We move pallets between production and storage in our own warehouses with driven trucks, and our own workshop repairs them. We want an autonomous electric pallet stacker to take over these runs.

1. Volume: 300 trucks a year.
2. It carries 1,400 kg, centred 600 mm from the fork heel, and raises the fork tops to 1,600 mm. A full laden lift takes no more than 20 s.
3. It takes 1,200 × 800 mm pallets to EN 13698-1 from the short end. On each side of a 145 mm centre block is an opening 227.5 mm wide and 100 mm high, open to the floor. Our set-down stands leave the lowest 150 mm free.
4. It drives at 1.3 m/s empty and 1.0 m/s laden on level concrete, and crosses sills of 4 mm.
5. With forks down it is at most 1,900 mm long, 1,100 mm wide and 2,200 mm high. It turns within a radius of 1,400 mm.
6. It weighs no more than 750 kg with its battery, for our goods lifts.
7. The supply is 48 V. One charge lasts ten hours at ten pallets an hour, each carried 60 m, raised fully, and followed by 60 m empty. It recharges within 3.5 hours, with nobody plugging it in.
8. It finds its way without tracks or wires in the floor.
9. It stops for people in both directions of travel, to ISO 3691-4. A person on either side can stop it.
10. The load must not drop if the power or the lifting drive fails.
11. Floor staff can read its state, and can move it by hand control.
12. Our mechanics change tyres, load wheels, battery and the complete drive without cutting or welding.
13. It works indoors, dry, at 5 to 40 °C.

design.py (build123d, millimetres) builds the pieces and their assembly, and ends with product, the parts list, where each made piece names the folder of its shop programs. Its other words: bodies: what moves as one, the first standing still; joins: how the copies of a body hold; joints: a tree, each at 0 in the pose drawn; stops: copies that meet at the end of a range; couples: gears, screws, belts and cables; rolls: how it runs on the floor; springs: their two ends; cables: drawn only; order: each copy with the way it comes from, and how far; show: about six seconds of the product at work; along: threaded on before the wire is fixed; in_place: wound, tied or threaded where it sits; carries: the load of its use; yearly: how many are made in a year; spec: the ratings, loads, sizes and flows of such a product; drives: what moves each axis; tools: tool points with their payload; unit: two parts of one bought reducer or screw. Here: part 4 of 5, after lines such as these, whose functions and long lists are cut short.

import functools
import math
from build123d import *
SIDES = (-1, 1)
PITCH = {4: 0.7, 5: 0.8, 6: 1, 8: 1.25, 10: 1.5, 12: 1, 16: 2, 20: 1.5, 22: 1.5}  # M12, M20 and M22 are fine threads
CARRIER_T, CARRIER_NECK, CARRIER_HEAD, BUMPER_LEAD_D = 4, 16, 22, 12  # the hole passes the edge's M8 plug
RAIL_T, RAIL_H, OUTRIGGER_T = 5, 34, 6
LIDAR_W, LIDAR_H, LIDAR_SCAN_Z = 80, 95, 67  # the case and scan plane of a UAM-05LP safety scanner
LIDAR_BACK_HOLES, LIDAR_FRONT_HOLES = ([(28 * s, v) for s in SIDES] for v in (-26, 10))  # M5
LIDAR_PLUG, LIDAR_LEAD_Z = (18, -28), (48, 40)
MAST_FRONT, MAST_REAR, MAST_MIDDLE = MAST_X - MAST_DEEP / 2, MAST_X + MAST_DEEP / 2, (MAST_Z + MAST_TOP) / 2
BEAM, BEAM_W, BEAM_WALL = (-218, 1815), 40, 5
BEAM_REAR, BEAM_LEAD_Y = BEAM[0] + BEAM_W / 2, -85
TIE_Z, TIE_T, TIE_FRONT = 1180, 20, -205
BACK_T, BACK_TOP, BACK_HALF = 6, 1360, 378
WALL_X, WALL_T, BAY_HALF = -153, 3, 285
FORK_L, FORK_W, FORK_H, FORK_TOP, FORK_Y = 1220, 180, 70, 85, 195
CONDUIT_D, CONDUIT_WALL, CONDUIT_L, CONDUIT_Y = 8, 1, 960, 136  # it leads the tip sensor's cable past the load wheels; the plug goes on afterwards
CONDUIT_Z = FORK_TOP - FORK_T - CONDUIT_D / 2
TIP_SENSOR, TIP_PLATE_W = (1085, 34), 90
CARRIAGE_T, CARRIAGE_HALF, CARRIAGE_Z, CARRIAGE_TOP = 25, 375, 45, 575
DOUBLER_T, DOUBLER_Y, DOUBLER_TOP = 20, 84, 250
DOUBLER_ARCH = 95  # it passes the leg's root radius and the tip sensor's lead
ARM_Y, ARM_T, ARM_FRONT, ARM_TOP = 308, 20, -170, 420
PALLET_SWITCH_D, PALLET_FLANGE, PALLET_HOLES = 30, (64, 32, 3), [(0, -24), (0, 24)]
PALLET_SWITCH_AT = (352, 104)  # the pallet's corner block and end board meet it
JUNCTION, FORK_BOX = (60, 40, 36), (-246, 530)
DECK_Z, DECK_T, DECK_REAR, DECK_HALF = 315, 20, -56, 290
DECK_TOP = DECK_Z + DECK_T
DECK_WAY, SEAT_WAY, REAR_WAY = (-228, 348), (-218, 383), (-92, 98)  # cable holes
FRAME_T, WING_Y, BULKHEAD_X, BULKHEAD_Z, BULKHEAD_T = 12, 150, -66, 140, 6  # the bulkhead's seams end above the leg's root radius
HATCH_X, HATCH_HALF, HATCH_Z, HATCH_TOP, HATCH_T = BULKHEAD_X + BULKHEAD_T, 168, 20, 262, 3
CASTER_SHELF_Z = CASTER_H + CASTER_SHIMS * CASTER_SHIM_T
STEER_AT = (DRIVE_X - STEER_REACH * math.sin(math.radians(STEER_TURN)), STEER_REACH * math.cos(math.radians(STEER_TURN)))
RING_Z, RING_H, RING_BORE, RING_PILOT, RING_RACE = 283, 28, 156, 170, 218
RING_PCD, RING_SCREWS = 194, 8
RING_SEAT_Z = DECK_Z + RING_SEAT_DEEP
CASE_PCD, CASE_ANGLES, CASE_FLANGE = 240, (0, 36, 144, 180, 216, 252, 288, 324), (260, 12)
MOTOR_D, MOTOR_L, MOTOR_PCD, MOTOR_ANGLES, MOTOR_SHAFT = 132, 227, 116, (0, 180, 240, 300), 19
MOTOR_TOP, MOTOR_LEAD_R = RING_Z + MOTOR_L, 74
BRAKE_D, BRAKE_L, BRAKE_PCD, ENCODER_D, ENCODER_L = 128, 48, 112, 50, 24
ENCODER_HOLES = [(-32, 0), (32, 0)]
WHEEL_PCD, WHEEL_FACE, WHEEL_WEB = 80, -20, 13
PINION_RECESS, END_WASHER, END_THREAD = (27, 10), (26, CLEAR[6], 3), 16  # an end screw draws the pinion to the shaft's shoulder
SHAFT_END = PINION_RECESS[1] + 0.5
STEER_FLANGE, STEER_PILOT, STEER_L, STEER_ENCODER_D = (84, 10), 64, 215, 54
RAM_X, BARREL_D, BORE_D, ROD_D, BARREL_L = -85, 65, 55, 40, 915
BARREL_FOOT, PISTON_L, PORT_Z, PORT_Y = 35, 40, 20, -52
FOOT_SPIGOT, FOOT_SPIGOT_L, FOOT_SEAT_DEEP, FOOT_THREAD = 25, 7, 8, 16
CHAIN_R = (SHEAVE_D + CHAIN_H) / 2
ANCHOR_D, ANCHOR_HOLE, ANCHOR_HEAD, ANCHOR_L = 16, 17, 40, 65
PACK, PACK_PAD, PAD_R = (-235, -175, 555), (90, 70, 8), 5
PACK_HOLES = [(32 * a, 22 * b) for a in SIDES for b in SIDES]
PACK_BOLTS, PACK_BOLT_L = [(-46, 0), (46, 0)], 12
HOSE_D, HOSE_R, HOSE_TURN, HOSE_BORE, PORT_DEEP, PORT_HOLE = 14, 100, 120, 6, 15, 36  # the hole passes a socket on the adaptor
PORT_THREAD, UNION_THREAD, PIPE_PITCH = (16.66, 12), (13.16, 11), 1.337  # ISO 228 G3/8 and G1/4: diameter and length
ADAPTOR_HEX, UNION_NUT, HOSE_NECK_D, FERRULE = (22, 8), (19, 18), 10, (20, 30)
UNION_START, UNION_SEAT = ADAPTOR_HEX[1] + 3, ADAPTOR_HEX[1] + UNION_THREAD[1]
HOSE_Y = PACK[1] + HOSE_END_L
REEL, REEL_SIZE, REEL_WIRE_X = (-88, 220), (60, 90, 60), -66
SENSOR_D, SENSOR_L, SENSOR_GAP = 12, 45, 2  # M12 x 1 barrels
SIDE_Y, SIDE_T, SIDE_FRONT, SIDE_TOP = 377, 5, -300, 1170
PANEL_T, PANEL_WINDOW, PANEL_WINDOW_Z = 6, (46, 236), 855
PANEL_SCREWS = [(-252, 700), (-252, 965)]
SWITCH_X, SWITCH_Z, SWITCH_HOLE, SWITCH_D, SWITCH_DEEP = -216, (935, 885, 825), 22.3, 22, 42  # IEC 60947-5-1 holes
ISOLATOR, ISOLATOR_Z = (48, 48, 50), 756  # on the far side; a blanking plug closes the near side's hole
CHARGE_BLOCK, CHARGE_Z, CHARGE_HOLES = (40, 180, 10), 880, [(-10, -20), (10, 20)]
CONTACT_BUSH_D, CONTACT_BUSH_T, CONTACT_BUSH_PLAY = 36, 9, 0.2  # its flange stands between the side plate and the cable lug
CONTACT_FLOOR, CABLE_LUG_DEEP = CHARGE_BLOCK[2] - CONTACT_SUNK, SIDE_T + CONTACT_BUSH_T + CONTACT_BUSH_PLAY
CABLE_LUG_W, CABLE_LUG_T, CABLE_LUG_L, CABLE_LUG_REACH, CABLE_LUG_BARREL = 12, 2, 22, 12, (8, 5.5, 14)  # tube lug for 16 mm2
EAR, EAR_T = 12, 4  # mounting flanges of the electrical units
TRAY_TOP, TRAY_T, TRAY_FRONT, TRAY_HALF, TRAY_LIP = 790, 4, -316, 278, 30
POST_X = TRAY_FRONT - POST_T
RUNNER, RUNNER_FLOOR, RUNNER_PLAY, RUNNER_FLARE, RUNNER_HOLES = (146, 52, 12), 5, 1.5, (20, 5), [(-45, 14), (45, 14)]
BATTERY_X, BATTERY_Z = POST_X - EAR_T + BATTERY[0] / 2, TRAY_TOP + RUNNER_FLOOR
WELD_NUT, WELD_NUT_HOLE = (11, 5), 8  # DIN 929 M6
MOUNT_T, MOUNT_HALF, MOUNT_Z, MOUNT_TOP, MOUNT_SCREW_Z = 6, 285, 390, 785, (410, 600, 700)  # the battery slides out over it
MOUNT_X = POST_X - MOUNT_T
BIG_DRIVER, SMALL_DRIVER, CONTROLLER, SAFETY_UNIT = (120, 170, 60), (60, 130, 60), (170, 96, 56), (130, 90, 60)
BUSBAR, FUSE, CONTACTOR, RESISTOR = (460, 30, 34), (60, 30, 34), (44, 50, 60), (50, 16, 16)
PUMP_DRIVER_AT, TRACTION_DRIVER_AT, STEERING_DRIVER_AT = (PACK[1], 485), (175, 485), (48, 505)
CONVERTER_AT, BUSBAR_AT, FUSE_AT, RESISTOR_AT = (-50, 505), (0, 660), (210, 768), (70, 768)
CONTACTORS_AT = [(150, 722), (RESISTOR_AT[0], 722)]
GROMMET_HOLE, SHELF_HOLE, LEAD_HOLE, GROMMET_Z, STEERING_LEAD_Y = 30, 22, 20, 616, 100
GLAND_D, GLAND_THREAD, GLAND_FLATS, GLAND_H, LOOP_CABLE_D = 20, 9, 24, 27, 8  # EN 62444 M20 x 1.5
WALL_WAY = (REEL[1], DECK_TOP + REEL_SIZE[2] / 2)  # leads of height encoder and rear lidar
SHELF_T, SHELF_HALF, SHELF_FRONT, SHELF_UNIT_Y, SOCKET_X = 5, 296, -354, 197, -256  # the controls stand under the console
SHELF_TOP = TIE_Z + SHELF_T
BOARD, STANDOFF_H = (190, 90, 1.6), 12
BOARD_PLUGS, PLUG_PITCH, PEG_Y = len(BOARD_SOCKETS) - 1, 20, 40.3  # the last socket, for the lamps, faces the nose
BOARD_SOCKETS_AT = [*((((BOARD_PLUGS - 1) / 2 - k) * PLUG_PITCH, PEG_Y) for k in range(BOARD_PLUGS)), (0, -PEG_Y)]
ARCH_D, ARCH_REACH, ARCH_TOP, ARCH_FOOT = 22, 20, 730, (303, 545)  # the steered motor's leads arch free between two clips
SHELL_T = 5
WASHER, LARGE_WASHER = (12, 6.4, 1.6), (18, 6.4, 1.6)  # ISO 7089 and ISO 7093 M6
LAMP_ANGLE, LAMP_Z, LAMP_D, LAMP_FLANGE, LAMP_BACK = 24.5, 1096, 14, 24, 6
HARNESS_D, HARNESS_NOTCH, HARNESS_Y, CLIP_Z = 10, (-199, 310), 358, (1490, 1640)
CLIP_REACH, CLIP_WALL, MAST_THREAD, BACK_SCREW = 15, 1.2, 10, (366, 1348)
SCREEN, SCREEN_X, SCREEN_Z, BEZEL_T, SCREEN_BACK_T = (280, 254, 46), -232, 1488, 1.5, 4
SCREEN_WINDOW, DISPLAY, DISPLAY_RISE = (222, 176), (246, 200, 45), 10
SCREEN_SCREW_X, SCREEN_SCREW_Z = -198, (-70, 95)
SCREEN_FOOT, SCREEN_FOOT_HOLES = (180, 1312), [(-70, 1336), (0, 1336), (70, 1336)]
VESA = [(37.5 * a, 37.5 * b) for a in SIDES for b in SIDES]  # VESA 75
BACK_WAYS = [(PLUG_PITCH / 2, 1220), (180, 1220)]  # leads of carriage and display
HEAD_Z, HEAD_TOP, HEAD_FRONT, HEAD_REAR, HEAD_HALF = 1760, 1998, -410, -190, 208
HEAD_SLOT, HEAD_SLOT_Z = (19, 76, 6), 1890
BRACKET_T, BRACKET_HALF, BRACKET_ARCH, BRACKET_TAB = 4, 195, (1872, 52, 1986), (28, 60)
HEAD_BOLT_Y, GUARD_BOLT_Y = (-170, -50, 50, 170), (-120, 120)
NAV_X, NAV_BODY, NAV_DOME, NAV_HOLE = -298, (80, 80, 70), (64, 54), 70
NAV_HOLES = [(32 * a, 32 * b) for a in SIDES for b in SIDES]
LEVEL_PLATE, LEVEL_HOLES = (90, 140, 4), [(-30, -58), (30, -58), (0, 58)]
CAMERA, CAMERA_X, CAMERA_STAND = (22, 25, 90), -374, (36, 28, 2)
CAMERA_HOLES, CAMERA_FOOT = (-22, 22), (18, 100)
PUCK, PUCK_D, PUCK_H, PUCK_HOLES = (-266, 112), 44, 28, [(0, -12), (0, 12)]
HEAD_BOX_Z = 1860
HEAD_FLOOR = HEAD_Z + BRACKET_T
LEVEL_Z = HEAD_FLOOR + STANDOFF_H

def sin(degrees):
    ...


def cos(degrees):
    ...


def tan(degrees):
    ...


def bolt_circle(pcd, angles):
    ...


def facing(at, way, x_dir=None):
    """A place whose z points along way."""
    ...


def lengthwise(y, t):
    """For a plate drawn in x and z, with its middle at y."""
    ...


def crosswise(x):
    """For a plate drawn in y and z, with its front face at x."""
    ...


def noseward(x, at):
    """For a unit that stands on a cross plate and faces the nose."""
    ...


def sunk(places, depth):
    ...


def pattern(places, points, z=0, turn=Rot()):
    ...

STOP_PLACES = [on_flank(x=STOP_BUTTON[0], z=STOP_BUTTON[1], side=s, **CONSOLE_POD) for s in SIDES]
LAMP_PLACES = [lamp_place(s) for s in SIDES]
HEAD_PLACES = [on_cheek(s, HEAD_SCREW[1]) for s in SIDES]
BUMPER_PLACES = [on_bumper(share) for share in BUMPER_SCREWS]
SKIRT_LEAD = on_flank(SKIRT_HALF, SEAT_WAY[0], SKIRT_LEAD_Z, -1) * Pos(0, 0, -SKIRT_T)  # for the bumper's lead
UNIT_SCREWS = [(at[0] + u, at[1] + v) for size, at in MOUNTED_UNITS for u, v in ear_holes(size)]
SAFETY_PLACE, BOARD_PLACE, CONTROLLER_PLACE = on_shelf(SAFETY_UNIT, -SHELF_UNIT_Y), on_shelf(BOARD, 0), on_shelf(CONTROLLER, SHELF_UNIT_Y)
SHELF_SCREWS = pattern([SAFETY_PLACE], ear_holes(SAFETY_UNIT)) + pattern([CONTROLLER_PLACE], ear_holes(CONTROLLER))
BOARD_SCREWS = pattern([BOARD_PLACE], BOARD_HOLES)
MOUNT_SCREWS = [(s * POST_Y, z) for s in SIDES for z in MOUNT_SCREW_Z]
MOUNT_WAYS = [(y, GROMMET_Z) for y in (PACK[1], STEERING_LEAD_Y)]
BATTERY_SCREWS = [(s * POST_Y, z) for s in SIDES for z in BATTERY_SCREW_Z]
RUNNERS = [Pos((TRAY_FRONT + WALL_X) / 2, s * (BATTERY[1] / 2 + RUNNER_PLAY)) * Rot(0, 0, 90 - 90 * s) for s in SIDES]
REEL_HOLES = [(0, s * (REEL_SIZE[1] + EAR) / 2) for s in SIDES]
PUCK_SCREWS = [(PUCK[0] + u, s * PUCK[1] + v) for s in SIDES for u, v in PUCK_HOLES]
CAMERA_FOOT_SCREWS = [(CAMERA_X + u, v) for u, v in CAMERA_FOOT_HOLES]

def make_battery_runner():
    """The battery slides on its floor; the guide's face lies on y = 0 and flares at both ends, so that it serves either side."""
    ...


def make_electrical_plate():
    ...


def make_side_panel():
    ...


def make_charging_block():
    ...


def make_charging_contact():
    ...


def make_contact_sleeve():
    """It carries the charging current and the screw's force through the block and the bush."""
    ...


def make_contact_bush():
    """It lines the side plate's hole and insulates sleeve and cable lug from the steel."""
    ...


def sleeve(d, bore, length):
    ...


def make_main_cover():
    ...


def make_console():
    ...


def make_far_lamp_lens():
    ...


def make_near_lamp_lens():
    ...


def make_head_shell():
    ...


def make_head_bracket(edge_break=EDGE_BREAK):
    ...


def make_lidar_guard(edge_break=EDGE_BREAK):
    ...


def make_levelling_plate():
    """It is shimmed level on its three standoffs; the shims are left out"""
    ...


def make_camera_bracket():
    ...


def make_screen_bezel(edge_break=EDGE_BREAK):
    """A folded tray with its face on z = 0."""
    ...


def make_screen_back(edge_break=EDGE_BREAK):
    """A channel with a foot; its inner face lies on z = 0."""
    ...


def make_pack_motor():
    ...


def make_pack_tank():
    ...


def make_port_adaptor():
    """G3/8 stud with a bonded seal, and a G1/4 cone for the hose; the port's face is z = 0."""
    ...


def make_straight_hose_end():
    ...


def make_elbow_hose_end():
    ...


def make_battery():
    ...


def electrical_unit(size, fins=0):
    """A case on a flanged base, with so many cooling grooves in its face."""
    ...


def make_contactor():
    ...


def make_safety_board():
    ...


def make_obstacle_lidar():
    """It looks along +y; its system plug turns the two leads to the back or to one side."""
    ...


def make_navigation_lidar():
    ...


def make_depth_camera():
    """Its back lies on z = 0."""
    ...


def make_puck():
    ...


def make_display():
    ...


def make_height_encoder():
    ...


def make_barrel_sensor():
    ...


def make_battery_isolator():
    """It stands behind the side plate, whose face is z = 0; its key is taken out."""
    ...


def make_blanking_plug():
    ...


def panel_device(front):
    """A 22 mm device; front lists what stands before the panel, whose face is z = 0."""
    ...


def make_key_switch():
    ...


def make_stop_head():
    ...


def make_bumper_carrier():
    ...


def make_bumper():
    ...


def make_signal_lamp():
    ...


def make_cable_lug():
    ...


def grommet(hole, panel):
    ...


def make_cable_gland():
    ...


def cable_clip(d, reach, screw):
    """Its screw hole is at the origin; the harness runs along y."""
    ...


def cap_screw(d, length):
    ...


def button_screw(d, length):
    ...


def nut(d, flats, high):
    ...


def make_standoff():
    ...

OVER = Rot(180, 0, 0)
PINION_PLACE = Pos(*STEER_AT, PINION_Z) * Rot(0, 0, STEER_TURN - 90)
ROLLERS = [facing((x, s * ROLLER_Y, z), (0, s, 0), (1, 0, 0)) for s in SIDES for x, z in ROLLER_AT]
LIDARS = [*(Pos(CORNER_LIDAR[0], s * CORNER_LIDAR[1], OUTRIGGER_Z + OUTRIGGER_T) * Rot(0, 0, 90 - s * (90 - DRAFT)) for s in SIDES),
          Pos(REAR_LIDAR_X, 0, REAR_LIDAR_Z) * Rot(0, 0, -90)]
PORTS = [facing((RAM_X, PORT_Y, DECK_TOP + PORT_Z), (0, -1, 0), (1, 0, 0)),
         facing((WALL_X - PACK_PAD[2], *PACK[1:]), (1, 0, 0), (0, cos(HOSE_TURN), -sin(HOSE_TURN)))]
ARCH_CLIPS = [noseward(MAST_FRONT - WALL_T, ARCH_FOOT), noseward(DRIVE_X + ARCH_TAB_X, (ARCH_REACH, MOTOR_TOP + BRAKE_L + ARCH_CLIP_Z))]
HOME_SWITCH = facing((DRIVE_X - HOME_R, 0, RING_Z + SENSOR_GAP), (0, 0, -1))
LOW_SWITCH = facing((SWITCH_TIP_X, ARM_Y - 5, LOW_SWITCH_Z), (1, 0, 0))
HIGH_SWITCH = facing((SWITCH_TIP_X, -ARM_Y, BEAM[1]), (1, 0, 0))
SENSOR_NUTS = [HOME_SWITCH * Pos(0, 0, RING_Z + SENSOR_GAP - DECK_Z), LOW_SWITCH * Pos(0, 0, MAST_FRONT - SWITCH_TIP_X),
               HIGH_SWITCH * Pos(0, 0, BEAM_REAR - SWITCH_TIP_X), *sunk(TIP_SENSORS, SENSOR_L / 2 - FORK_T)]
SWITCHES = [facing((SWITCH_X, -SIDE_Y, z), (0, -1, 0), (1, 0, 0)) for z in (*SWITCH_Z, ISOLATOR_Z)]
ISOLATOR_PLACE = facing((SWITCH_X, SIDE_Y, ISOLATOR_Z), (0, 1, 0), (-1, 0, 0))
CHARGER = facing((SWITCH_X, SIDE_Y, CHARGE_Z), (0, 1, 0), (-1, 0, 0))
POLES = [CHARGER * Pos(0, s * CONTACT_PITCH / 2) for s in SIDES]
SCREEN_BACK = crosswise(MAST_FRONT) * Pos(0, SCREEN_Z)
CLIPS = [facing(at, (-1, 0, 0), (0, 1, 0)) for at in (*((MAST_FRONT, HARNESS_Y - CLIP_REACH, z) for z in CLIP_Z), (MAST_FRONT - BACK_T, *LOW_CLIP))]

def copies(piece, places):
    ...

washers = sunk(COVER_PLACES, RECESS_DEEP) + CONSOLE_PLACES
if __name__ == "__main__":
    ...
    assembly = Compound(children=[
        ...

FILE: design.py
        Pos(PACK) * Pos(0, 0, PACK_PAD[1] / 2) * make_pack_motor(),  # Pump motor-1
        Pos(PACK) * Pos(0, 0, -PACK_PAD[1] / 2) * make_pack_tank(),  # Oil tank-1
        *copies(cap_screw(8, 25), pattern([crosswise(WALL_X) * Pos(*PACK[1:])], PACK_HOLES, WALL_T)),  # Pump screw
        *copies(make_port_adaptor(), PORTS),  # Port adaptor
        PORTS[0] * make_straight_hose_end(),  # Straight hose end-1
        PORTS[1] * make_elbow_hose_end(),  # Elbow hose end-1
        Pos(*REEL, DECK_TOP) * make_height_encoder(),  # Height encoder-1
        *copies(cap_screw(6, 12), pattern([Pos(*REEL)], REEL_HOLES, DECK_TOP + EAR_T)),  # Height encoder screw
        *copies(make_barrel_sensor(), [HOME_SWITCH, LOW_SWITCH, HIGH_SWITCH]),  # Inductive switch
        *copies(nut(SENSOR_D, 18, 6), [place * Rot(0, 0, 90) for place in SENSOR_NUTS]),  # Sensor nut

        *copies(make_battery_runner(), sunk(RUNNERS, -TRAY_TOP)),  # Battery runner
        *copies(sleeve(*LARGE_WASHER), pattern(RUNNERS, RUNNER_HOLES, TRAY_TOP + RUNNER[2])),  # Runner washer
        *copies(button_screw(6, 25), pattern(RUNNERS, RUNNER_HOLES, TRAY_TOP + RUNNER[2] + LARGE_WASHER[2])),  # Runner screw
        Pos(BATTERY_X, 0, BATTERY_Z) * make_battery(),  # Battery-1
        *copies(cap_screw(8, 16), [noseward(POST_X - EAR_T, at) for at in BATTERY_SCREWS]),  # Battery screw
        crosswise(MOUNT_X) * make_electrical_plate(),  # Electrical plate-1
        *copies(cap_screw(6, 12), [noseward(MOUNT_X, at) for at in MOUNT_SCREWS]),  # Electrical plate screw
        noseward(MOUNT_X, PUMP_DRIVER_AT) * electrical_unit(BIG_DRIVER, 10),  # Pump driver-1
        noseward(MOUNT_X, TRACTION_DRIVER_AT) * electrical_unit(BIG_DRIVER, 10),  # Traction driver-1
        noseward(MOUNT_X, STEERING_DRIVER_AT) * electrical_unit(SMALL_DRIVER, 4),  # Steering driver-1
        noseward(MOUNT_X, CONVERTER_AT) * electrical_unit(SMALL_DRIVER, 5),  # DC converter-1
        noseward(MOUNT_X, BUSBAR_AT) * electrical_unit(BUSBAR),  # Distribution block-1
        noseward(MOUNT_X, FUSE_AT) * electrical_unit(FUSE),  # Main fuse-1
        noseward(MOUNT_X, RESISTOR_AT) * electrical_unit(RESISTOR),  # Precharge resistor-1
        *copies(make_contactor(), [noseward(MOUNT_X, at) for at in CONTACTORS_AT]),  # Contactor
        *copies(cap_screw(4, 10), [noseward(MOUNT_X - EAR_T, at) for at in UNIT_SCREWS]),  # Unit screw
        CONTROLLER_PLACE * electrical_unit(CONTROLLER, 11),  # Navigation controller-1
        SAFETY_PLACE * electrical_unit(SAFETY_UNIT),  # Safety controller-1
        *copies(cap_screw(4, 10), sunk(SHELF_SCREWS, -EAR_T)),  # Controller screw
        *copies(make_standoff(), BOARD_SCREWS),  # Board standoff
        BOARD_PLACE * Pos(0, 0, STANDOFF_H) * make_safety_board(),  # Safety board-1
        *copies(button_screw(4, 8), sunk(BOARD_SCREWS, -STANDOFF_H - BOARD[2])),  # Board screw

        *copies(grommet(GROMMET_HOLE, MOUNT_T), pattern([crosswise(MOUNT_X)], MOUNT_WAYS) + pattern([crosswise(MAST_FRONT - BACK_T)], BACK_WAYS)),  # Grommet
        crosswise(WALL_X) * Pos(*WALL_WAY) * grommet(GROMMET_HOLE, WALL_T),  # Wall grommet-1
        *copies(grommet(LEAD_HOLE, BEAM_WALL), [Pos(BEAM[0], BEAM_LEAD_Y, BEAM[1] + BEAM_W / 2 - BEAM_WALL), SKIRT_LEAD]),  # Lead grommet
        *copies(grommet(GROMMET_HOLE, DECK_T), [*(Pos(DECK_WAY[0], s * DECK_WAY[1], DECK_Z) for s in SIDES), Pos(*REAR_WAY, DECK_Z)]),  # Deck grommet
        *copies(grommet(SHELF_HOLE, FRAME_T), [Pos(SEAT_WAY[0], s * SEAT_WAY[1], CASTER_SHELF_Z) for s in SIDES]),  # Shelf grommet
        Pos(RAM_X - CHAIN_R, FORK_BOX[0], TIE_Z) * OVER * make_cable_gland(),  # Cable gland-1
        *copies(make_obstacle_lidar(), LIDARS),  # Obstacle lidar
        *copies(cap_screw(5, 16), pattern(LIDARS[:2], LIDAR_BACK_HOLES, -OUTRIGGER_T, OVER)),  # Corner lidar screw
        *copies(cap_screw(5, 12), pattern(LIDARS[2:], LIDAR_FRONT_HOLES, -HATCH_T, OVER)),  # Rear lidar screw
        Pos() * make_bumper_carrier(),  # Bumper carrier-1
        *copies(button_screw(4, 8), sunk(BUMPER_PLACES, -CARRIER_T)),  # Bumper screw
        Pos() * make_bumper(),  # Bumper-1
        SWITCHES[0] * make_key_switch(),  # Key switch-1
        SWITCHES[1] * panel_device([(29.5, 0, 5), (21, 5, 8)]),  # Reset button-1
        SWITCHES[2] * panel_device([(29.5, 0, 3), (25, 3, 14)]),  # Hand control socket-1
        SWITCHES[3] * make_blanking_plug(),  # Blanking plug-1
        ISOLATOR_PLACE * make_battery_isolator(),  # Battery isolator-1
        *copies(panel_device([(29.5, 0, 11)]), STOP_PLACES),  # Emergency stop body
        *copies(make_stop_head(), STOP_PLACES),  # Emergency stop head
        *copies(nut(SWITCH_D, 26, 5), [place * OVER for place in sunk(SWITCHES, SIDE_T) + sunk(STOP_PLACES, SHELL_T)] + [ISOLATOR_PLACE]),  # Panel nut
        CHARGER * make_charging_block(),  # Charging block-1
        *copies(make_charging_contact(), sunk(POLES, -CONTACT_FLOOR)),  # Charging contact
        *copies(make_contact_bush(), sunk(POLES, SIDE_T + CONTACT_BUSH_T)),  # Contact bush
        *copies(make_contact_sleeve(), sunk(POLES, CABLE_LUG_DEEP)),  # Contact sleeve
        *copies(make_cable_lug(), [place * OVER for place in sunk(POLES, CABLE_LUG_DEEP)]),  # Cable lug
        *copies(cap_screw(6, 30), [place * OVER for place in sunk(POLES, CABLE_LUG_DEEP + CABLE_LUG_T)]),  # Contact screw
        *copies(button_screw(5, 16), pattern([CHARGER], CHARGE_HOLES, CHARGE_BLOCK[2])),  # Charging block screw

        *copies(make_side_panel(), [lengthwise(s * (SIDE_Y + PANEL_T / 2), PANEL_T) for s in SIDES]),  # Side panel
        *copies(button_screw(5, 12), [facing((x, s * (SIDE_Y + PANEL_T), z), (0, s, 0)) for s in SIDES for x, z in PANEL_SCREWS]),  # Side panel screw
        Pos() * make_main_cover(),  # Main cover-1
        Pos() * make_console(),  # Console-1
        *copies(sleeve(*WASHER), washers),  # Cover washer
        *copies(button_screw(6, 16), sunk(washers, -WASHER[2])),  # Cover screw
        Pos() * make_near_lamp_lens(),  # Near lamp lens-1
        Pos() * make_far_lamp_lens(),  # Far lamp lens-1
        *copies(make_signal_lamp(), LAMP_PLACES),  # Signal lamp

        SCREEN_BACK * make_screen_back(),  # Screen back-1
        noseward(MAST_FRONT, (0, SCREEN_Z + DISPLAY_RISE)) * make_display(),  # Display-1
        *copies(button_screw(4, 10), pattern([SCREEN_BACK * Pos(0, DISPLAY_RISE)], VESA, SCREEN_BACK_T)),  # Display screw
        crosswise(SCREEN_X) * Pos(0, SCREEN_Z) * make_screen_bezel(),  # Screen bezel-1
        *copies(button_screw(4, 6), [facing((SCREEN_SCREW_X, s * SCREEN[0] / 2, SCREEN_Z + v), (0, s, 0)) for s in SIDES for v in SCREEN_SCREW_Z]),  # Bezel screw
        *copies(button_screw(6, 10), pattern([crosswise(MAST_FRONT)], SCREEN_FOOT_HOLES, SCREEN_BACK_T)),  # Screen foot screw
        *copies(cable_clip(HARNESS_D, CLIP_REACH, 5), CLIPS),  # Cable clip
        *copies(button_screw(5, 10), sunk(CLIPS, -2)),  # Clip screw

        Pos() * make_head_bracket(),  # Head bracket-1
        Pos() * make_lidar_guard(),  # Lidar guard-1
        *copies(cap_screw(5, 10), [crosswise(BEAM_REAR + BRACKET_T) * Pos(y, BEAM[1]) for y in HEAD_BOLT_Y]),  # Head screw
        *copies(cap_screw(5, 16), [crosswise(BEAM_REAR + 2 * BRACKET_T) * Pos(y, BEAM[1]) for y in GUARD_BOLT_Y]),  # Lidar guard screw
        *copies(make_standoff(), pattern([Pos(NAV_X, 0)], LEVEL_HOLES, HEAD_FLOOR)),  # Levelling standoff
        Pos(NAV_X, 0, LEVEL_Z) * make_levelling_plate(),  # Levelling plate-1
        *copies(cap_screw(4, 10), pattern([Pos(NAV_X, 0)], LEVEL_HOLES, LEVEL_Z + LEVEL_PLATE[2])),  # Levelling plate screw
        Pos(NAV_X, 0, LEVEL_Z + LEVEL_PLATE[2]) * make_navigation_lidar(),  # Navigation lidar-1
        *copies(cap_screw(4, 10), pattern([Pos(NAV_X, 0)], NAV_HOLES, LEVEL_Z, OVER)),  # Navigation lidar screw
        Pos(CAMERA_X, 0, HEAD_FLOOR) * make_camera_bracket(),  # Camera bracket-1
        noseward(CAMERA_X, (0, HEAD_SLOT_Z)) * make_depth_camera(),  # Depth camera-1
        *copies(button_screw(4, 6), [crosswise(CAMERA_X + CAMERA_STAND[2]) * Pos(0, HEAD_SLOT_Z + v) for v in CAMERA_HOLES]),  # Camera screw
        *copies(nut(4, 7, 3.2), pattern([Pos()], CAMERA_FOOT_SCREWS, HEAD_FLOOR + CAMERA_STAND[2])),  # Head floor nut
        Pos(PUCK[0], -PUCK[1], HEAD_FLOOR) * make_puck(),  # Sounder-1
        Pos(*PUCK, HEAD_FLOOR) * make_puck(),  # Antenna-1
        *copies(button_screw(4, 10), pattern([Pos()], PUCK_SCREWS + CAMERA_FOOT_SCREWS, HEAD_Z, OVER)),  # Head floor screw
        Pos() * make_head_shell(),  # Head shell-1
        *copies(button_screw(4, 8), HEAD_PLACES),  # Head shell screw
    ])


# The product

BLACK, PALE, ORANGE, ZINC, BRIGHT = "#26282b paint", "#e6e6e8 paint", "#ee7623 plastic", "zinc steel", "ground steel"
S235, S355, DC01, C45, TURNING_STEEL = "mild steel S235", "structural steel S355", "steel DC01", "steel C45", "free-cutting steel 11SMnPb30"
ABOVE, BELOW, FRONT, REAR, NEAR, FAR = [0, 0, 1], [0, 0, -1], [-1, 0, 0], [1, 0, 0], [0, -1, 0], [0, 1, 0]


def made(material, finish, *names, **more):
    return {name: {"folder": name.lower().replace(" ", "_"), "material": material, "finish": finish, **more} for name in names}


def standard(size, *names, **more):
    return {name: {"bought": size, **more} for name in names}


def unit(bought, *parts):
    """The parts of one bought unit: name, material, finish, grams and threads."""
    return {name: {"bought": bought, "material": material, "finish": finish, "grams": grams, **({"threads": threads[0]} if threads else {})}
            for name, material, finish, grams, *threads in parts}


def threads(d, points, start, end, male=False):
    return [{"male": male, "d": d, "pitch": PITCH[d], "from": [*at, start], "to": [*at, end]} for at in points]


def pipe_thread(size, start, end, male=False):
    return [{"male": male, "d": size[0], "pitch": PIPE_PITCH, "from": list(start), "to": list(end)}]


def named(name, *numbers):
    return [f"{name}-{k}" for k in numbers]


def every(name, count):
    return named(name, *range(1, count + 1))


def put(names, way=None, travel=40):
    return {"put": [names] if isinstance(names, str) else names, **({"from": list(way), "travel": travel} if way else {})}


def each(name, places, travel=30, first=1, sign=1):
    """One step for each copy, along its own axis."""
    return [put(f"{name}-{k}", list(Plane(place).z_dir * sign), travel) for k, place in enumerate(places, first)]


def group(name, *order):
    return {"group": name, "steps": list(order)}


def hinge(name, on, at, axis, **more):
    return {"name": name, "type": "hinge", "on": on, "moves": name, "at": list(at), "axis": axis, **more}


def cable(d, *corners, on="frame", finish="black rubber", radius=None):
    """A lead through corners (x, y, z), rounded at each; a fourth item names the body from there on."""
    points, bodies = [Vector(*c[:3]) for c in corners], []
    for corner in corners:
        bodies.append(on := corner[3] if len(corner) > 3 else on)
    runs = [b - a for a, b in zip(points, points[1:])]
    room = [run.length * (0.98 if k in (0, len(runs) - 1) else 0.49) for k, run in enumerate(runs)]
    through = [(bodies[0], points[0], runs[0])]
    for k, (a, b) in enumerate(zip(runs, runs[1:])):
        back = min((radius or 4 * d) * tan(a.get_angle(b) / 2), room[k], room[k + 1])
        through += [(bodies[k + 1], points[k + 1] - a.normalized() * back, a), (bodies[k + 1], points[k + 1] + b.normalized() * back, b)]
    through.append((bodies[-1], points[-1], runs[-1]))
    return {"d": d, "finish": finish, "through": [[body, list(at), list(way.normalized())] for body, at, way in through]}


def behind(place, depth):
    return tuple((place * Pos(0, 0, -depth)).position)


# Cable ways: side by side in lanes over the back of the control shelf, then down the bay on each side, clear of the battery
# The leads' keyed plugs, and the ties that hold them to the frame, are left out; grommets are slit, and go in after the plugs
WIRE_X, MOTOR_WIRE_X, CAN_X, LANE_X, LANE_PITCH = MOUNT_X - 17, MOUNT_X - 46, MOUNT_X - 50, SOCKET_X + 14, 5
DRIVER_TOP, DRIVER_SIDE = TRACTION_DRIVER_AT[1] + BIG_DRIVER[1] / 2, TRACTION_DRIVER_AT[0] + BIG_DRIVER[0] / 2
BUSBAR_LOW, BUSBAR_TOP, PLUG_Z = BUSBAR_AT[1] - BUSBAR[1] / 2, BUSBAR_AT[1] + BUSBAR[1] / 2, SHELF_TOP + STANDOFF_H + 6
# Rows of sockets: the first one's y, their pitch and height, and the y at which their leads go down
BOARD_NEAR, BOARD_FAR = ((s * BOARD_SOCKETS_AT[0][0], PLUG_PITCH, PLUG_Z, s * 304) for s in SIDES)
SAFETY_NEAR, SAFETY_FAR = (-SHELF_UNIT_Y - 50, 20, PLUG_Z + 15, -311), (50 - SHELF_UNIT_Y, 20, PLUG_Z + 34, 318)
SAFETY_LOW = (*SAFETY_FAR[:2], PLUG_Z - 9, BOARD_FAR[3])
CONTROLLER_NEAR, CONTROLLER_FAR = (SHELF_UNIT_Y - 75, 16, PLUG_Z + 26, -318), (SHELF_UNIT_Y + 75, 16, PLUG_Z + 26, 311)
BRAKE_TOP, ISOLATOR_LEAD = MOTOR_TOP + BRAKE_L, (SWITCH_X - ISOLATOR[0] / 2, SIDE_Y - SIDE_T - ISOLATOR[2] / 2)
ARCH_ENDS = [(place * Pos(ARCH_REACH, 0, ARCH_D / 2 + CLIP_WALL)).position for place in ARCH_CLIPS]
CHAIN_LOOP_X, CHAIN_LOOP_Z, CARRIAGE_WIRE_X, DOUBLER_WIRE_X = -CARRIAGE_T - DOUBLER_T - 9, 350, -CARRIAGE_T - 6, -CARRIAGE_T - DOUBLER_T - 7
FORK_BOX_PLUGS, CARRIAGE_LANES = (-16, -7, 12), [DOUBLER_TOP + 53 + 12 * k for k in range(3)]  # near tip, far tip, pallet switch
RED, GREY, GREEN, YELLOW, MOTOR_CABLE = "red rubber", "grey rubber", "green rubber", "yellow rubber", "orange rubber"


def lane(row, k):
    """The corners from a row's socket to the top of the bay."""
    first, pitch, z, bay = row
    x, y = LANE_X + k * LANE_PITCH, first - math.copysign(k * pitch, bay)
    return [(SOCKET_X, y, z), (x, y, z), (x, bay, z)]


def from_shelf(row, k, low, *corners, finish=None):
    """A lead that goes down the bay to a height, and on through the corners."""
    start = lane(row, k)
    finish = finish or (YELLOW if row in (SAFETY_NEAR, SAFETY_FAR, SAFETY_LOW) else GREY if row in (BOARD_NEAR, BOARD_FAR) else GREEN)
    return cable(4, *start, (*start[-1][:2], low), *corners, finish=finish)


def through_deck(s, shift, low=DECK_Z - 20):
    return [(DECK_WAY[0] + shift, s * DECK_WAY[1], z) for z in (DECK_TOP + 25, low)]


def to_foot(s, shift, z, out=0):
    return [*through_deck(s, shift), *((SEAT_WAY[0] + shift, s * (SEAT_WAY[1] + out), height) for height in (CASTER_SHELF_Z + 35, z))]


def on_lidar(place, k, u, v):
    """A point at the height of one of its two leads."""
    return tuple((place * Pos(u, v, LIDAR_LEAD_Z[k])).position)


def to_corner_lidar(s, k):
    """Lead 0 carries Ethernet, lead 1 the supply, the field selection and the two safe outputs."""
    x, y, z = on_lidar(LIDARS[s > 0], k, s * LIDAR_PLUG[0], -LIDAR_W / 2)
    return [*to_foot(s, 5 * SIDES[k], z), (x, s * SEAT_WAY[1], z), (x, y, z)]


def to_rear_lidar(k):
    shift, end = 4 * SIDES[k], on_lidar(LIDARS[2], k, -LIDAR_W / 2, LIDAR_PLUG[1])
    x, y, z = WALL_X + 22, WALL_WAY[0] - 6, WALL_WAY[1] + shift
    return [(MAST_FRONT - 15, y, z), (x, y, z), (x, REAR_WAY[1] + shift, z), *((REAR_WAY[0], REAR_WAY[1] + shift, height) for height in (z, end[2])),
            on_lidar(LIDARS[2], k, -LIDAR_W / 2 - 20, LIDAR_PLUG[1]), end]


def to_height_encoder(row, socket_number, k):
    """Lead 0 carries CAN, lead 1 the two safe channels."""
    y, z = WALL_WAY[0] + 4, WALL_WAY[1] + 4 * SIDES[k]
    return from_shelf(row, socket_number, z + 40, (WALL_X - 25, 270, z), (WALL_X - 25, y, z), (REEL[0] - REEL_SIZE[0] / 2, y, z))


def to_steering_encoder():
    x, z = lane(SAFETY_LOW, 3)[-1][0], DECK_TOP + STEER_L - 15
    return from_shelf(SAFETY_LOW, 3, z, (x, 260, z), (STEER_AT[0], 220, z), (STEER_AT[0], STEER_AT[1] + STEER_ENCODER_D / 2, z))


def to_steering_driver():
    x, y, z = lane(SAFETY_LOW, 4)[-1][0], STEERING_DRIVER_AT[0] + 20, DRIVER_TOP + 20
    return from_shelf(SAFETY_LOW, 4, z + 80, (x, MOUNT_HALF + 12, z + 40), (x, MOUNT_HALF + 12, z), (CAN_X, MOUNT_HALF + 12, z), (CAN_X, y, z), (CAN_X, y, DRIVER_TOP))


def to_converter(k):
    y, z = CONVERTER_AT[0] - 20 + 13 * k, MOUNT_Z - 4 - 8 * k
    return [(WIRE_X, y, z), (WIRE_X, y, CONVERTER_AT[1] - SMALL_DRIVER[1] / 2)]


def supply(row, socket_number, k):
    end = to_converter(k)
    return from_shelf(row, socket_number, end[0][2], (WIRE_X, row[3], end[0][2]), *end, finish="black rubber")


def to_switch(row, k, place):
    x, y, z = behind(place, SWITCH_DEEP)
    return from_shelf(row, k, z + 40, (x, row[3], z), (x, y, z))


def to_stop_button(row, place):
    start, turn, _ = lane(row, 0)
    back = behind(place, SWITCH_DEEP + 16)
    return cable(4, start, turn, (turn[0], back[1], turn[2]), back, behind(place, SWITCH_DEEP), finish=YELLOW)


def to_coil(k):
    (y, z), low = CONTACTORS_AT[k], CONTACTORS_AT[k][1] - 34 - 6 * k
    return from_shelf(SAFETY_FAR, k + 1, low, (CAN_X, SAFETY_FAR[3], low), (CAN_X, y, low), (CAN_X, y, z + 2 - CONTACTOR[0] / 2))


def link(row, other, finish):
    return cable(4, *lane(row, 0)[:2], (LANE_X, other[0], PLUG_Z), (SOCKET_X, other[0], PLUG_Z), finish=finish)


def to_lamp(s, place):
    x, y, z = behind(place, SHELL_T + LAMP_BACK / 2)
    return cable(4, (SOCKET_X - BOARD[1], 3 * s, PLUG_Z), (SHELF_FRONT - 8, 3 * s, PLUG_Z), (SHELF_FRONT - 8, s * (SHELF_HALF + 14), PLUG_Z),
                 (x + 3, y, z + 40), (x + 1, y, z + LAMP_FLANGE / 2), finish=GREY)


def arch_end(k, shift, z):
    """A point in line with the fixed or the steered clip, so far beside the middle of the arch."""
    run = ARCH_ENDS[1] - ARCH_ENDS[0]
    at = ARCH_ENDS[k] + Vector(-run.Y, run.X).normalized() * shift
    return at.X, at.Y, z


def over_arch(d, shift, before, after, finish):
    """A lead to the steered drive: up through the fixed clip, over the free arch, and down through the steered clip."""
    feet = [arch_end(k, shift, at.Z + 10) for k, at in enumerate(ARCH_ENDS)]
    (x0, y0, _), (x1, y1, _) = feet
    lead = cable(d, *before, feet[0], finish=finish)
    lead["through"] += [["frame", [(x0 + x1) / 2, (y0 + y1) / 2, ARCH_TOP], list(Vector(x1 - x0, y1 - y0).normalized())],
                        *cable(d, feet[1], *after, on="steering")["through"]]
    return lead


def hose():
    turns = [HOSE_TURN * k / 3 for k in range(4)]
    return {"d": HOSE_D, "finish": "black rubber",
            "through": [["frame", [RAM_X, HOSE_Y - HOSE_R * sin(a), DECK_TOP + PORT_Z + HOSE_R * (1 - cos(a))], [0, -cos(a), sin(a)]] for a in turns]}


def on_carriage(k, *corners):
    y, z = 9 * k - CONDUIT_Y, FORK_BOX[1] + FORK_BOX_PLUGS[k]
    return cable(4, *corners, (CARRIAGE_WIRE_X, y, CARRIAGE_LANES[k]), (CARRIAGE_WIRE_X, y, z), (CARRIAGE_WIRE_X, FORK_BOX[0] + JUNCTION[0] / 2, z),
                 on="carriage", radius=12)


def to_fork_tip(s):
    sensor, y = (s * FORK_Y, TIP_SENSOR[1]), s * CONDUIT_Y
    return on_carriage(SIDES.index(s), (TIP_SENSOR[0] - SENSOR_L / 2, *sensor), (TIP_SENSOR[0] - SENSOR_L, *sensor), (CONDUIT_L + 15, y, CONDUIT_Z),
                       (-CARRIAGE_T, y, CONDUIT_Z), (DOUBLER_WIRE_X, y, DOUBLER_ARCH), (DOUBLER_WIRE_X, y, DOUBLER_TOP + 5),
                       *[(CARRIAGE_WIRE_X, y, CARRIAGE_LANES[1])] * (s > 0))


def to_pallet_switch():
    """Up the far cheek, over it, and across the plate under the chains' window."""
    (y, z), outside, inside, over = PALLET_SWITCH_AT, ARM_Y + 24, ARM_Y - 24, ARM_TOP + 12
    corners = [(y + PALLET_SWITCH_D / 2, z), (y + 28, z), (y + 28, z + 45), (outside, z + 110), (outside, over), (inside, over), (inside, CARRIAGE_LANES[2])]
    return on_carriage(2, *((CARRIAGE_WIRE_X, *corner) for corner in corners))


def in_head(y, *corners):
    return cable(3, (BEAM_REAR - JUNCTION[2], y, HEAD_BOX_Z + 8), *corners, finish=GREY)


def load_wheel(k):
    return group(f"load wheel {k}", put([f"Load wheel hub-{k}", f"Load wheel tyre-{k}"]),
                 put([f"Wheel bearing inner ring-{2 * k - 1}", f"Wheel bearing outer ring-{2 * k - 1}"], NEAR, 20), put(f"Wheel spacer-{k}", FAR, 75),
                 put([f"Wheel bearing inner ring-{2 * k}", f"Wheel bearing outer ring-{2 * k}"], FAR, 20))


def bogie(k):
    a, b = 2 * k - 1, 2 * k
    return [load_wheel(a), load_wheel(b),
            group(f"bogie {k}", put(f"Bogie plate-{a}"), put(named("Load axle", a, b), FAR, 20), put(named("Spring pin", 2 * a - 1, 2 * b - 1), ABOVE, 45),
                  put(named("Wheel shim", 2 * a - 1, 2 * b - 1), FAR, 110), put(f"@load wheel {a}", FAR, 110), put(f"@load wheel {b}", FAR, 110),
                  put(named("Wheel shim", 2 * a, 2 * b), FAR, 25), put(f"Bogie plate-{b}", FAR, 20), put(named("Spring pin", 2 * a, 2 * b), ABOVE, 45)),
            put(f"@bogie {k}", ABOVE, 90), put(f"Bogie pin-{k}", NEAR, 160), put(f"Spring pin-{8 + k}", ABOVE, 60)]


def sheave(k, out):
    a, b = 2 * k - 1, 2 * k
    return group(f"sheave {k}", put(f"Sheave-{k}"), put([f"Sheave bearing inner ring-{a}", f"Sheave bearing outer ring-{a}"], [-v for v in out], 25),
                 put(f"Sheave spacer-{b}", out, 30), put([f"Sheave bearing inner ring-{b}", f"Sheave bearing outer ring-{b}"], out, 25))


def anchor(k):
    return [group(f"anchor {k}", put(f"Chain anchor-{k}"), put(f"Anchor lock nut-{k}", BELOW, ANCHOR_L)),
            put(f"@anchor {k}", ABOVE, ANCHOR_L), put(f"Anchor nut-{k}", BELOW)]


def both(name, travel=40, pairs=1, first=1, inward=False):
    """The near copies from the near side and the far ones from the far side, or each from the middle."""
    ways = (FAR, NEAR) if inward else (NEAR, FAR)
    return [put(named(name, *range(first + k * pairs, first + (k + 1) * pairs)), way, travel) for k, way in enumerate(ways)]


GEARBOX_FIXED = ["Gearbox case-1", *every("Gearbox countershaft bearing", 2), "Gearbox hub bearing-1", "Gearbox tail bearing-1", "Gearbox lip seal-1"]
PANEL_THREAD = threads(SWITCH_D, [(0, 0)], 0, -14, True)
SENSOR_THREAD = threads(SENSOR_D, [(0, 0)], 0, -SENSOR_L, True)
PACK_BACK = WALL_X - PACK_PAD[2] - PACK[0]
UNION_NUT_THREAD = pipe_thread(UNION_THREAD, (0, 0, UNION_START), (0, 0, UNION_SEAT))
ROLLER_NUMBERS = range(1, len(ROLLERS) + 1)
KEY_WAY = list(Plane(PINION_PLACE).x_dir)

product = {
    "name": "Driverless pallet stacker 1.4 t",
    "yearly": 300,
    "pieces": {
        **made(S355, BLACK, "Deck", "Drive pad", "Drive plate", "Leg bar", "Leg web", "Leg floor", "Leg nose", "Foot plate", "Wing plate", "Bulkhead", "Caster shelf",
               "Mast upright", "Mast top plate", "Stop block", "Mast tie", "Carriage plate", "Heel doubler", "Carriage cheek", "Roller stub", "Chain lug", "Stop lug"),
        **made(S355, PALE, "Fork"),  # the cold-forming grade S355MC
        **made(S235, PALE, "Fork conduit"),
        **made(S355, PALE, "Fork tip plate"),
        **made(S235, BLACK, "Skirt", "Skirt filler", "Bumper rail", "Outrigger", "Top beam", "Cross tube", "Rear wall", "Console back", "Console lug",
               "Side plate", "Cover boss", "Battery tray", "Post", "Wire tab", "Guard hoop", "Guard bar", "Guard tab", "Cylinder yoke", "Levelling plate",
               "Pump pad", "Control shelf", "Loop bracket", "Head bracket", "Lidar guard", "Screen back"),
        **made(DC01, BLACK, "Wheel hatch", "Camera bracket", "Screen bezel"),
        **made(S355, ZINC, "Bogie plate", "Pinion washer"),
        **made(DC01, ZINC, "Caster shim", "Wheel shim"),
        **made(C45, "blackened steel", "Bogie pin", "Load axle", "Crosshead", "Sheave"),
        **made(TURNING_STEEL, "blackened steel", "Wheel spacer", "Sheave spacer"),
        **made("alloy steel 42CrMo4", "blackened steel", "Sheave shaft", "Steering pinion"),
        **made("aluminium 5052-H32", "aluminium", "Electrical plate"),
        **made("acetal (POM)", "black plastic", "Charging block", "Contact bush", "Battery runner"),
        **made("copper", "copper", "Charging contact", "Contact sleeve"),
        **made("FR4", "green", "Safety board"),
        **made("ABS", ORANGE, "Main cover", "Head shell"),
        **made("ABS", "#34363a plastic", "Console"),
        **made("ABS", "#26282b plastic", "Side panel"),
        **made("resin", "#dedfdc plastic", "Near lamp lens", "Far lamp lens"),  # translucent opal

        **unit("four-point slewing bearing 156 x 276 x 33, sealed, 90 external teeth of module 3",
               ("Slewing inner ring", "bearing steel", BRIGHT, 4000, threads(10, bolt_circle(RING_PCD, RING_SCREWS), RING_SEAT_Z, RING_SEAT_Z - 19)),
               ("Slewing gear ring", "bearing steel", BRIGHT, 4000, threads(10, bolt_circle(CASE_PCD, CASE_ANGLES), RING_Z, RING_Z + 22))),
        **unit("vertical wheel gearbox 24:1, helical and spiral bevel stages in oil, taper roller bearings, 400 N m",
               ("Gearbox case", "cast iron", "#4d5866 paint", 13500), ("Gearbox input pinion", "steel", BRIGHT, 90),
               ("Gearbox countershaft", "steel", BRIGHT, 1850),
               ("Gearbox output shaft", "steel", BRIGHT, 3500, threads(10, bolt_circle(WHEEL_PCD, 5), WHEEL_FACE, WHEEL_FACE + 12)),
               ("Gearbox countershaft bearing", "bearing steel", BRIGHT, 150), ("Gearbox hub bearing", "bearing steel", BRIGHT, 330),
               ("Gearbox tail bearing", "bearing steel", BRIGHT, 155), ("Gearbox lip seal", "rubber NBR", "black rubber", 15)),
        **unit("polyurethane drive wheel 230 x 75, five holes on 80, 1000 kg",
               ("Drive wheel rim", "cast iron", "dark grey paint", 4500), ("Drive wheel tyre", "polyurethane", "#7a3a22 plastic", 1400)),
        **unit("AC servo traction motor 48 V 1.5 kW, 3000 rpm, 4.8 N m, 14.4 N m peak",
               ("Traction stator", "aluminium", "aluminium", 9000,
                threads(8, bolt_circle(MOTOR_PCD, MOTOR_ANGLES), 0, 16) + threads(6, bolt_circle(BRAKE_PCD, 3), MOTOR_L, MOTOR_L - 15)),
               ("Traction rotor", "steel", BRIGHT, 4700), ("Traction motor bearing", "bearing steel", BRIGHT, 130)),
        **unit("spring-applied brake 7 N m, reduced spring set, 24 V 30 W, bore 19, with encoder seat",
               ("Brake body", "steel", ZINC, 2350, threads(4, ENCODER_HOLES, BRAKE_L, BRAKE_L - 9)), ("Brake disc", "steel", "blackened steel", 255)),
        **unit("magnetic safety encoder 5 V, PL d, sine and cosine, 1024 lines, bore 10",
               ("Traction encoder", "PA6-GF30", "black plastic", 60), ("Encoder magnet ring", "steel", "blackened steel", 40)),
        **unit("servo gear motor 48 V 165 W, 3000 rpm, planetary reducer 40:1, multi-turn absolute safety encoder, PL d, with a second output",
               ("Steering motor", "aluminium", "black paint", 2570), ("Steering rotor", "steel", BRIGHT, 330),
               ("Steering motor shaft", "steel", BRIGHT, 600, threads(6, [(0, 0)], SHAFT_END, SHAFT_END + END_THREAD))),
        **unit("sprung swivel castor 115 x 55 polyurethane, top plate 110 x 135, 450 kg, spring 62 N/mm, 500 N at 180 high, 6 mm travel each way",
               ("Caster top plate", "steel", ZINC, 1250), ("Caster spring", "spring steel", ZINC, 50), ("Caster piston", "steel", BRIGHT, 480),
               ("Caster fork", "steel", ZINC, 1100),
               ("Caster wheel", "cast iron", "dark grey paint", 1600), ("Caster tyre", "polyurethane", "#9c1c26 plastic", 250)),
        **unit("load roller 70 x 80, cast polyurethane 95 Shore A bonded to a steel core with two 6204 seats, 500 kg",
               ("Load wheel hub", "steel", "blackened steel", 740), ("Load wheel tyre", "polyurethane", "#9c1c26 plastic", 110)),
        **unit("combined mast roller bearing 40 x 77.7 x 52 with adjustable side roller, static 56 kN",
               ("Mast roller hub", "bearing steel", BRIGHT, 720), ("Mast roller", "bearing steel", BRIGHT, 820)),
        **unit("single-acting hydraulic cylinder 55/40 x 770, 180 bar, with end stop for full pressure, burst valve, wiper and U-seal",
               ("Cylinder barrel", "steel", BLACK, 8400, threads(10, [(0, 0)], -FOOT_SPIGOT_L, FOOT_THREAD - FOOT_SPIGOT_L)
                + pipe_thread(PORT_THREAD, (0, PORT_Y, PORT_Z), (0, PORT_Y + PORT_DEEP, PORT_Z))),
               ("Cylinder rod", "steel", "chrome", 9300)),
        **unit("leaf chain anchor bolt M16 for BL446, with pin", ("Chain anchor", "steel", ZINC, 200, threads(ANCHOR_D, [(0, 0)], 0, -ANCHOR_L, True))),

        **unit("hydraulic power pack 48 V 3 kW, 7 l/min, with 4 l tank, check valve, 160 bar relief valve and 24 V proportional lowering valve",
               ("Pump manifold", "aluminium", "aluminium", 3400,
                [{"male": False, "d": 8, "pitch": PITCH[8], "from": [PACK_BACK, *at], "to": [PACK_BACK - 16, *at]} for at in PACK_HOLES]
                + pipe_thread(PORT_THREAD, (PACK_BACK, 0, 0), (PACK_BACK - PORT_DEEP, 0, 0))
                + [hole for s in SIDES for hole in threads(6, PACK_BOLTS, s * PACK_PAD[1] / 2, s * (PACK_PAD[1] / 2 - PACK_BOLT_L - 3))]),
               ("Pump motor", "steel", ZINC, 10500, threads(6, PACK_BOLTS, 0, -PACK_BOLT_L, True)),
               ("Oil tank", "HDPE", "#e9e4d0 plastic", 3800, threads(6, PACK_BOLTS, 0, PACK_BOLT_L, True))),
        **unit("hydraulic adaptor G3/8 to G1/4 with 60 degree cone and bonded seal, 400 bar",
               ("Port adaptor", "steel", ZINC, 50, pipe_thread(PORT_THREAD, (0, 0, 0), (0, 0, -PORT_THREAD[1]), True)
                + pipe_thread(UNION_THREAD, (0, 0, ADAPTOR_HEX[1]), (0, 0, UNION_SEAT), True))),
        **unit("swaged hose end DN6, straight, G1/4 union nut", ("Straight hose end", "steel", ZINC, 90, UNION_NUT_THREAD)),
        **unit("swaged hose end DN6, long 90 degree elbow, G1/4 union nut", ("Elbow hose end", "steel", ZINC, 115, UNION_NUT_THREAD)),
        **unit("absolute draw-wire safety encoder 24 V, 2 m, PL d, two 4 to 20 mA channels and CAN", ("Height encoder", "aluminium", "aluminium", 650)),
        **unit("inductive proximity switch M12 x 45, 24 V, 4 mm", ("Inductive switch", "brass", "nickel", 30, SENSOR_THREAD)),
        **unit("photoelectric distance sensor M12 x 45, 24 V", ("Fork tip sensor", "brass", "nickel", 30, SENSOR_THREAD)),
        **unit("flush plunger switch 24 V, 10 mm stroke, spring return",
               ("Pallet switch", "PA6", "black plastic", 40), ("Pallet switch plunger", "PA6", "black plastic", 10)),
        **unit("sensor junction box 24 V with keyed M5 sockets", ("Junction box", "PBT", "black plastic", 90)),
        **unit("LiFePO4 battery 48 V 105 Ah in a steel slide-in case with front plate and handles, with BMS protection, thermistor, key switch input, plug and fused auxiliary and charge sockets",
               ("Battery", "steel", "#3d5a80 paint", 60000)),
        **unit("pump motor driver 48 V 150 A, CAN", ("Pump driver", "aluminium", "aluminium", 1700)),
        **unit("servo motor driver 48 V 120 A peak, CAN, encoder input and output, quick-stop input", ("Traction driver", "aluminium", "aluminium", 1700)),
        **unit("servo motor driver 48 V 15 A peak, CAN, encoder input and output", ("Steering driver", "aluminium", "aluminium", 550)),
        **unit("DC/DC converter 48 V to 24 V 300 W, fused", ("DC converter", "aluminium", "aluminium", 700)),
        **unit("navigation controller 24 V 40 W with 8-port Ethernet switch, CAN and Wi-Fi", ("Navigation controller", "aluminium", "#2a4d8f paint", 1600)),
        **unit("programmable safety controller 24 V 5 W, PL e, with inputs for OSSD pairs, an 8k2 edge, switches and three encoders, five 2 A safe outputs, "
               "and a stop output with ramp monitoring (SS1)",
               ("Safety controller", "PC", "#e6c229 plastic", 450)),
        **unit("battery isolator 48 V 250 A with removable key, 22 mm bush", ("Battery isolator", "PA6", "black plastic", 200, threads(SWITCH_D, [(0, 0)], -SIDE_T, 8, True))),
        **unit("aluminium-housed precharge resistor 22 ohm, size HS50", ("Precharge resistor", "aluminium", "aluminium", 35)),
        **unit("covered two-pole distribution busbar 48 V 250 A, with a 20 A fuse in the steering branch", ("Distribution block", "PA6", "grey plastic", 900)),
        **unit("ANL fuse 200 A 80 V in a covered holder", ("Main fuse", "PA6", "black plastic", 120)),
        **unit("DC contactor 48 V 200 A, coil 24 V 8 W, with mirror contact", ("Contactor", "PA6", "black plastic", 430)),
        **unit("safety lidar 80 x 80 x 95, 24 V 6 W, PL d, 270 degrees, Ethernet, field select inputs and two OSSD outputs",
               ("Obstacle lidar", "aluminium", "#101114 plastic", 800, threads(5, LIDAR_BACK_HOLES + LIDAR_FRONT_HOLES, 0, 12))),
        **unit("navigation lidar 24 V 8 W, 360 degrees, Ethernet", ("Navigation lidar", "aluminium", "#101114 plastic", 800, threads(4, NAV_HOLES, 0, 9))),
        **unit("depth camera 90 x 25, 24 V 4 W", ("Depth camera", "aluminium", "#101114 plastic", 80, threads(4, [(0, v) for v in CAMERA_HOLES], 0, 9))),
        **unit("warning sounder 24 V 1 W", ("Sounder", "ABS", "black plastic", 45, threads(4, PUCK_HOLES, 0, 9))),
        **unit("Wi-Fi puck antenna", ("Antenna", "ABS", "white plastic", 45, threads(4, PUCK_HOLES, 0, 9))),
        **unit("open-frame touch display 10.4 inch, 24 V 10 W, VESA 75", ("Display", "glass", "#0b100e plastic", 1500, threads(4, VESA, 0, 9))),
        **unit("sensing edge 32 x 25, normally open, with 8k2 end resistor, made to length", ("Bumper", "rubber EPDM", "#303236 rubber", 800)),
        **unit("aluminium T rail 22 x 4 for the sensing edge, bent and drilled to order", ("Bumper carrier", "aluminium", "aluminium", 290)),
        **unit("compact key switch 22 mm, 2 positions, 24 V", ("Key switch", "zinc", "chrome", 60, PANEL_THREAD)),
        **unit("compact push button 22 mm, 1 NO, 24 V", ("Reset button", "stainless steel", "stainless steel", 40, PANEL_THREAD)),
        **unit("keyed panel socket 22 mm, 8 pins, with cap", ("Hand control socket", "PA6", "black plastic", 25, PANEL_THREAD)),
        **unit("threaded blanking plug 22 mm", ("Blanking plug", "PA6", "black plastic", 8, PANEL_THREAD)),
        **unit("compact emergency stop button 22 mm, 40 mm head, twist release, 2 NC",
               ("Emergency stop body", "PA6", "black plastic", 35, PANEL_THREAD), ("Emergency stop head", "PA6", "#c8202c plastic", 14)),
        **unit("panel nut M22 x 1.5", ("Panel nut", "brass", "nickel", 8, threads(SWITCH_D, [(0, 0)], 0, 5))),
        **unit("LED signal lamp module 24 V 1 W, amber", ("Signal lamp", "PC", "white plastic", 6)),
        **unit("right-angle cable lug M6, 16 mm2", ("Cable lug", "copper", "tin", 10)),
        **unit("rubber grommet for a 30 mm hole, 6 mm panel", ("Grommet", "rubber", "black rubber", 4)),
        **unit("rubber grommet for a 30 mm hole, 3 mm panel", ("Wall grommet", "rubber", "black rubber", 3)),
        **unit("rubber grommet for a 20 mm hole, 5 mm panel", ("Lead grommet", "rubber", "black rubber", 2)),
        **unit("long rubber grommet for a 30 mm hole, 20 mm plate", ("Deck grommet", "rubber", "black rubber", 8)),
        **unit("long rubber grommet for a 22 mm hole, 12 mm plate", ("Shelf grommet", "rubber", "black rubber", 4)),
        **unit("cable gland M20 x 1.5 with strain relief, for 6 to 12 mm",
               ("Cable gland", "PA6", "black plastic", 11, threads(GLAND_D, [(0, 0)], 0, -GLAND_THREAD, True))),
        **unit("hexagon weld nut DIN 929 M6", ("Weld nut", "steel", BLACK, 3, threads(6, [(0, 0)], -0.7, WELD_NUT[1]))),
        **unit("ribbed rubber end cap for 25 x 2 tube", ("Tube plug", "rubber", "black rubber", 3)),
        **unit("nylon P-clip 10 mm, M5", ("Cable clip", "PA6", "black plastic", 2)),
        **unit("nylon P-clip 22 mm, M6", ("Loop clip", "PA6", "black plastic", 3)),
        **unit("male-female hexagon standoff M4 x 12 + 6, 7 across flats, brass",
               *((name, "brass", "nickel", 4, threads(4, [(0, 0)], 0, -6, True) + threads(4, [(0, 0)], STANDOFF_H, STANDOFF_H - 9))
                 for name in ("Board standoff", "Levelling standoff"))),
        **unit("ball bearing 6206-2RS, 30 x 62 x 16",
               ("Sheave bearing inner ring", "bearing steel", BRIGHT, 60), ("Sheave bearing outer ring", "bearing steel", BRIGHT, 140)),
        **standard("shaft circlip DIN 471 30 x 1.5, groove 28.6 x 1.6", "Circlip", material="spring steel", finish="blackened steel", grams=3.3, flexible=True),
        **unit("slotted spring pin ISO 8752 4 x 40, heavy duty, 11.24 kN", ("Spring pin", "spring steel", "blackened steel", 2.4)),
        **unit("parallel key DIN6885 A 6 x 6 x 28, steel C45", ("Pinion key", "steel", BRIGHT, 8)),
        **standard("BEARING 6204", "Wheel bearing inner ring", "Wheel bearing outer ring"),
        # Every screw and nut in metal goes in with medium-strength thread locker
        **standard("ISO4762 M10x40", "Stop lug screw"),
        **standard("ISO4762 M10x35", "Slewing ring screw"),
        **standard("ISO4762 M10x30", "Gearbox screw", "Drive plate screw"),
        **standard("ISO4762 M10x25", "Wheel screw", "Cylinder screw", "Caster screw"),
        **standard("ISO4762 M8x25", "Motor screw", "Pump screw", "Guard screw", "Yoke screw"),
        **standard("ISO4762 M8x16", "Battery screw"),
        **standard("ISO4762 M6x65", "Brake screw"),
        **standard("ISO4762 M6x30", "Contact screw"),
        **standard("ISO4762 M6x20", "Steering motor screw"),
        **standard("ISO4762 M6x16", "Pinion end screw"),
        **standard("ISO4762 M6x12", "Height encoder screw", "Electrical plate screw"),
        **standard("ISO4762 M5x16", "Lidar guard screw", "Corner lidar screw"),
        **standard("ISO4762 M5x12", "Rear lidar screw"),
        **standard("ISO4762 M5x10", "Head screw"),
        **standard("ISO4762 M4x10", "Encoder screw", "Unit screw", "Controller screw", "Levelling plate screw", "Navigation lidar screw"),
        **standard("ISO4762 M4x8", "Junction box screw"),
        **standard("ISO7380 M8x12", "Skirt screw", finish=ZINC),
        **standard("ISO7380 M6x25", "Runner screw", finish=ZINC),
        **unit("large washer ISO 7093 M6, 6.4 x 18 x 1.6", ("Runner washer", "steel", ZINC, 2.8)),
        **standard("ISO7380 M6x16", "Cover screw", finish=ZINC),
        **standard("ISO7089 M6", "Cover washer", finish=ZINC),
        **standard("ISO7380 M6x10", "Screen foot screw", "Loop clip screw", finish=ZINC),
        **standard("ISO7380 M5x16", "Charging block screw"),
        **standard("ISO7380 M5x12", "Side panel screw", finish="blackened steel"),
        **standard("ISO7380 M5x12", "Console back screw", finish=ZINC),
        **standard("ISO7380 M5x10", "Clip screw", finish=ZINC),
        **standard("ISO7380 M5x8", "Hatch screw", finish=ZINC),
        **standard("ISO7380 M4x10", "Display screw", "Head floor screw", "Pallet switch screw", finish=ZINC),
        **standard("ISO7380 M4x8", "Board screw", "Bumper screw", "Head shell screw", finish=ZINC),
        **standard("ISO7380 M4x6", "Bezel screw", "Camera screw", finish=ZINC),
        **standard("ISO4026 M8x10", "Crosshead set screw"),
        **standard("ISO4026 M5x8", "Pinion set screw"),
        **standard("ISO4032 M16", "Anchor nut"),
        **standard("ISO4032 M4", "Head floor nut"),
        **standard("ISO4035 M16", "Anchor lock nut"),
        **standard("ISO4035 M12x1", "Sensor nut"),
    },
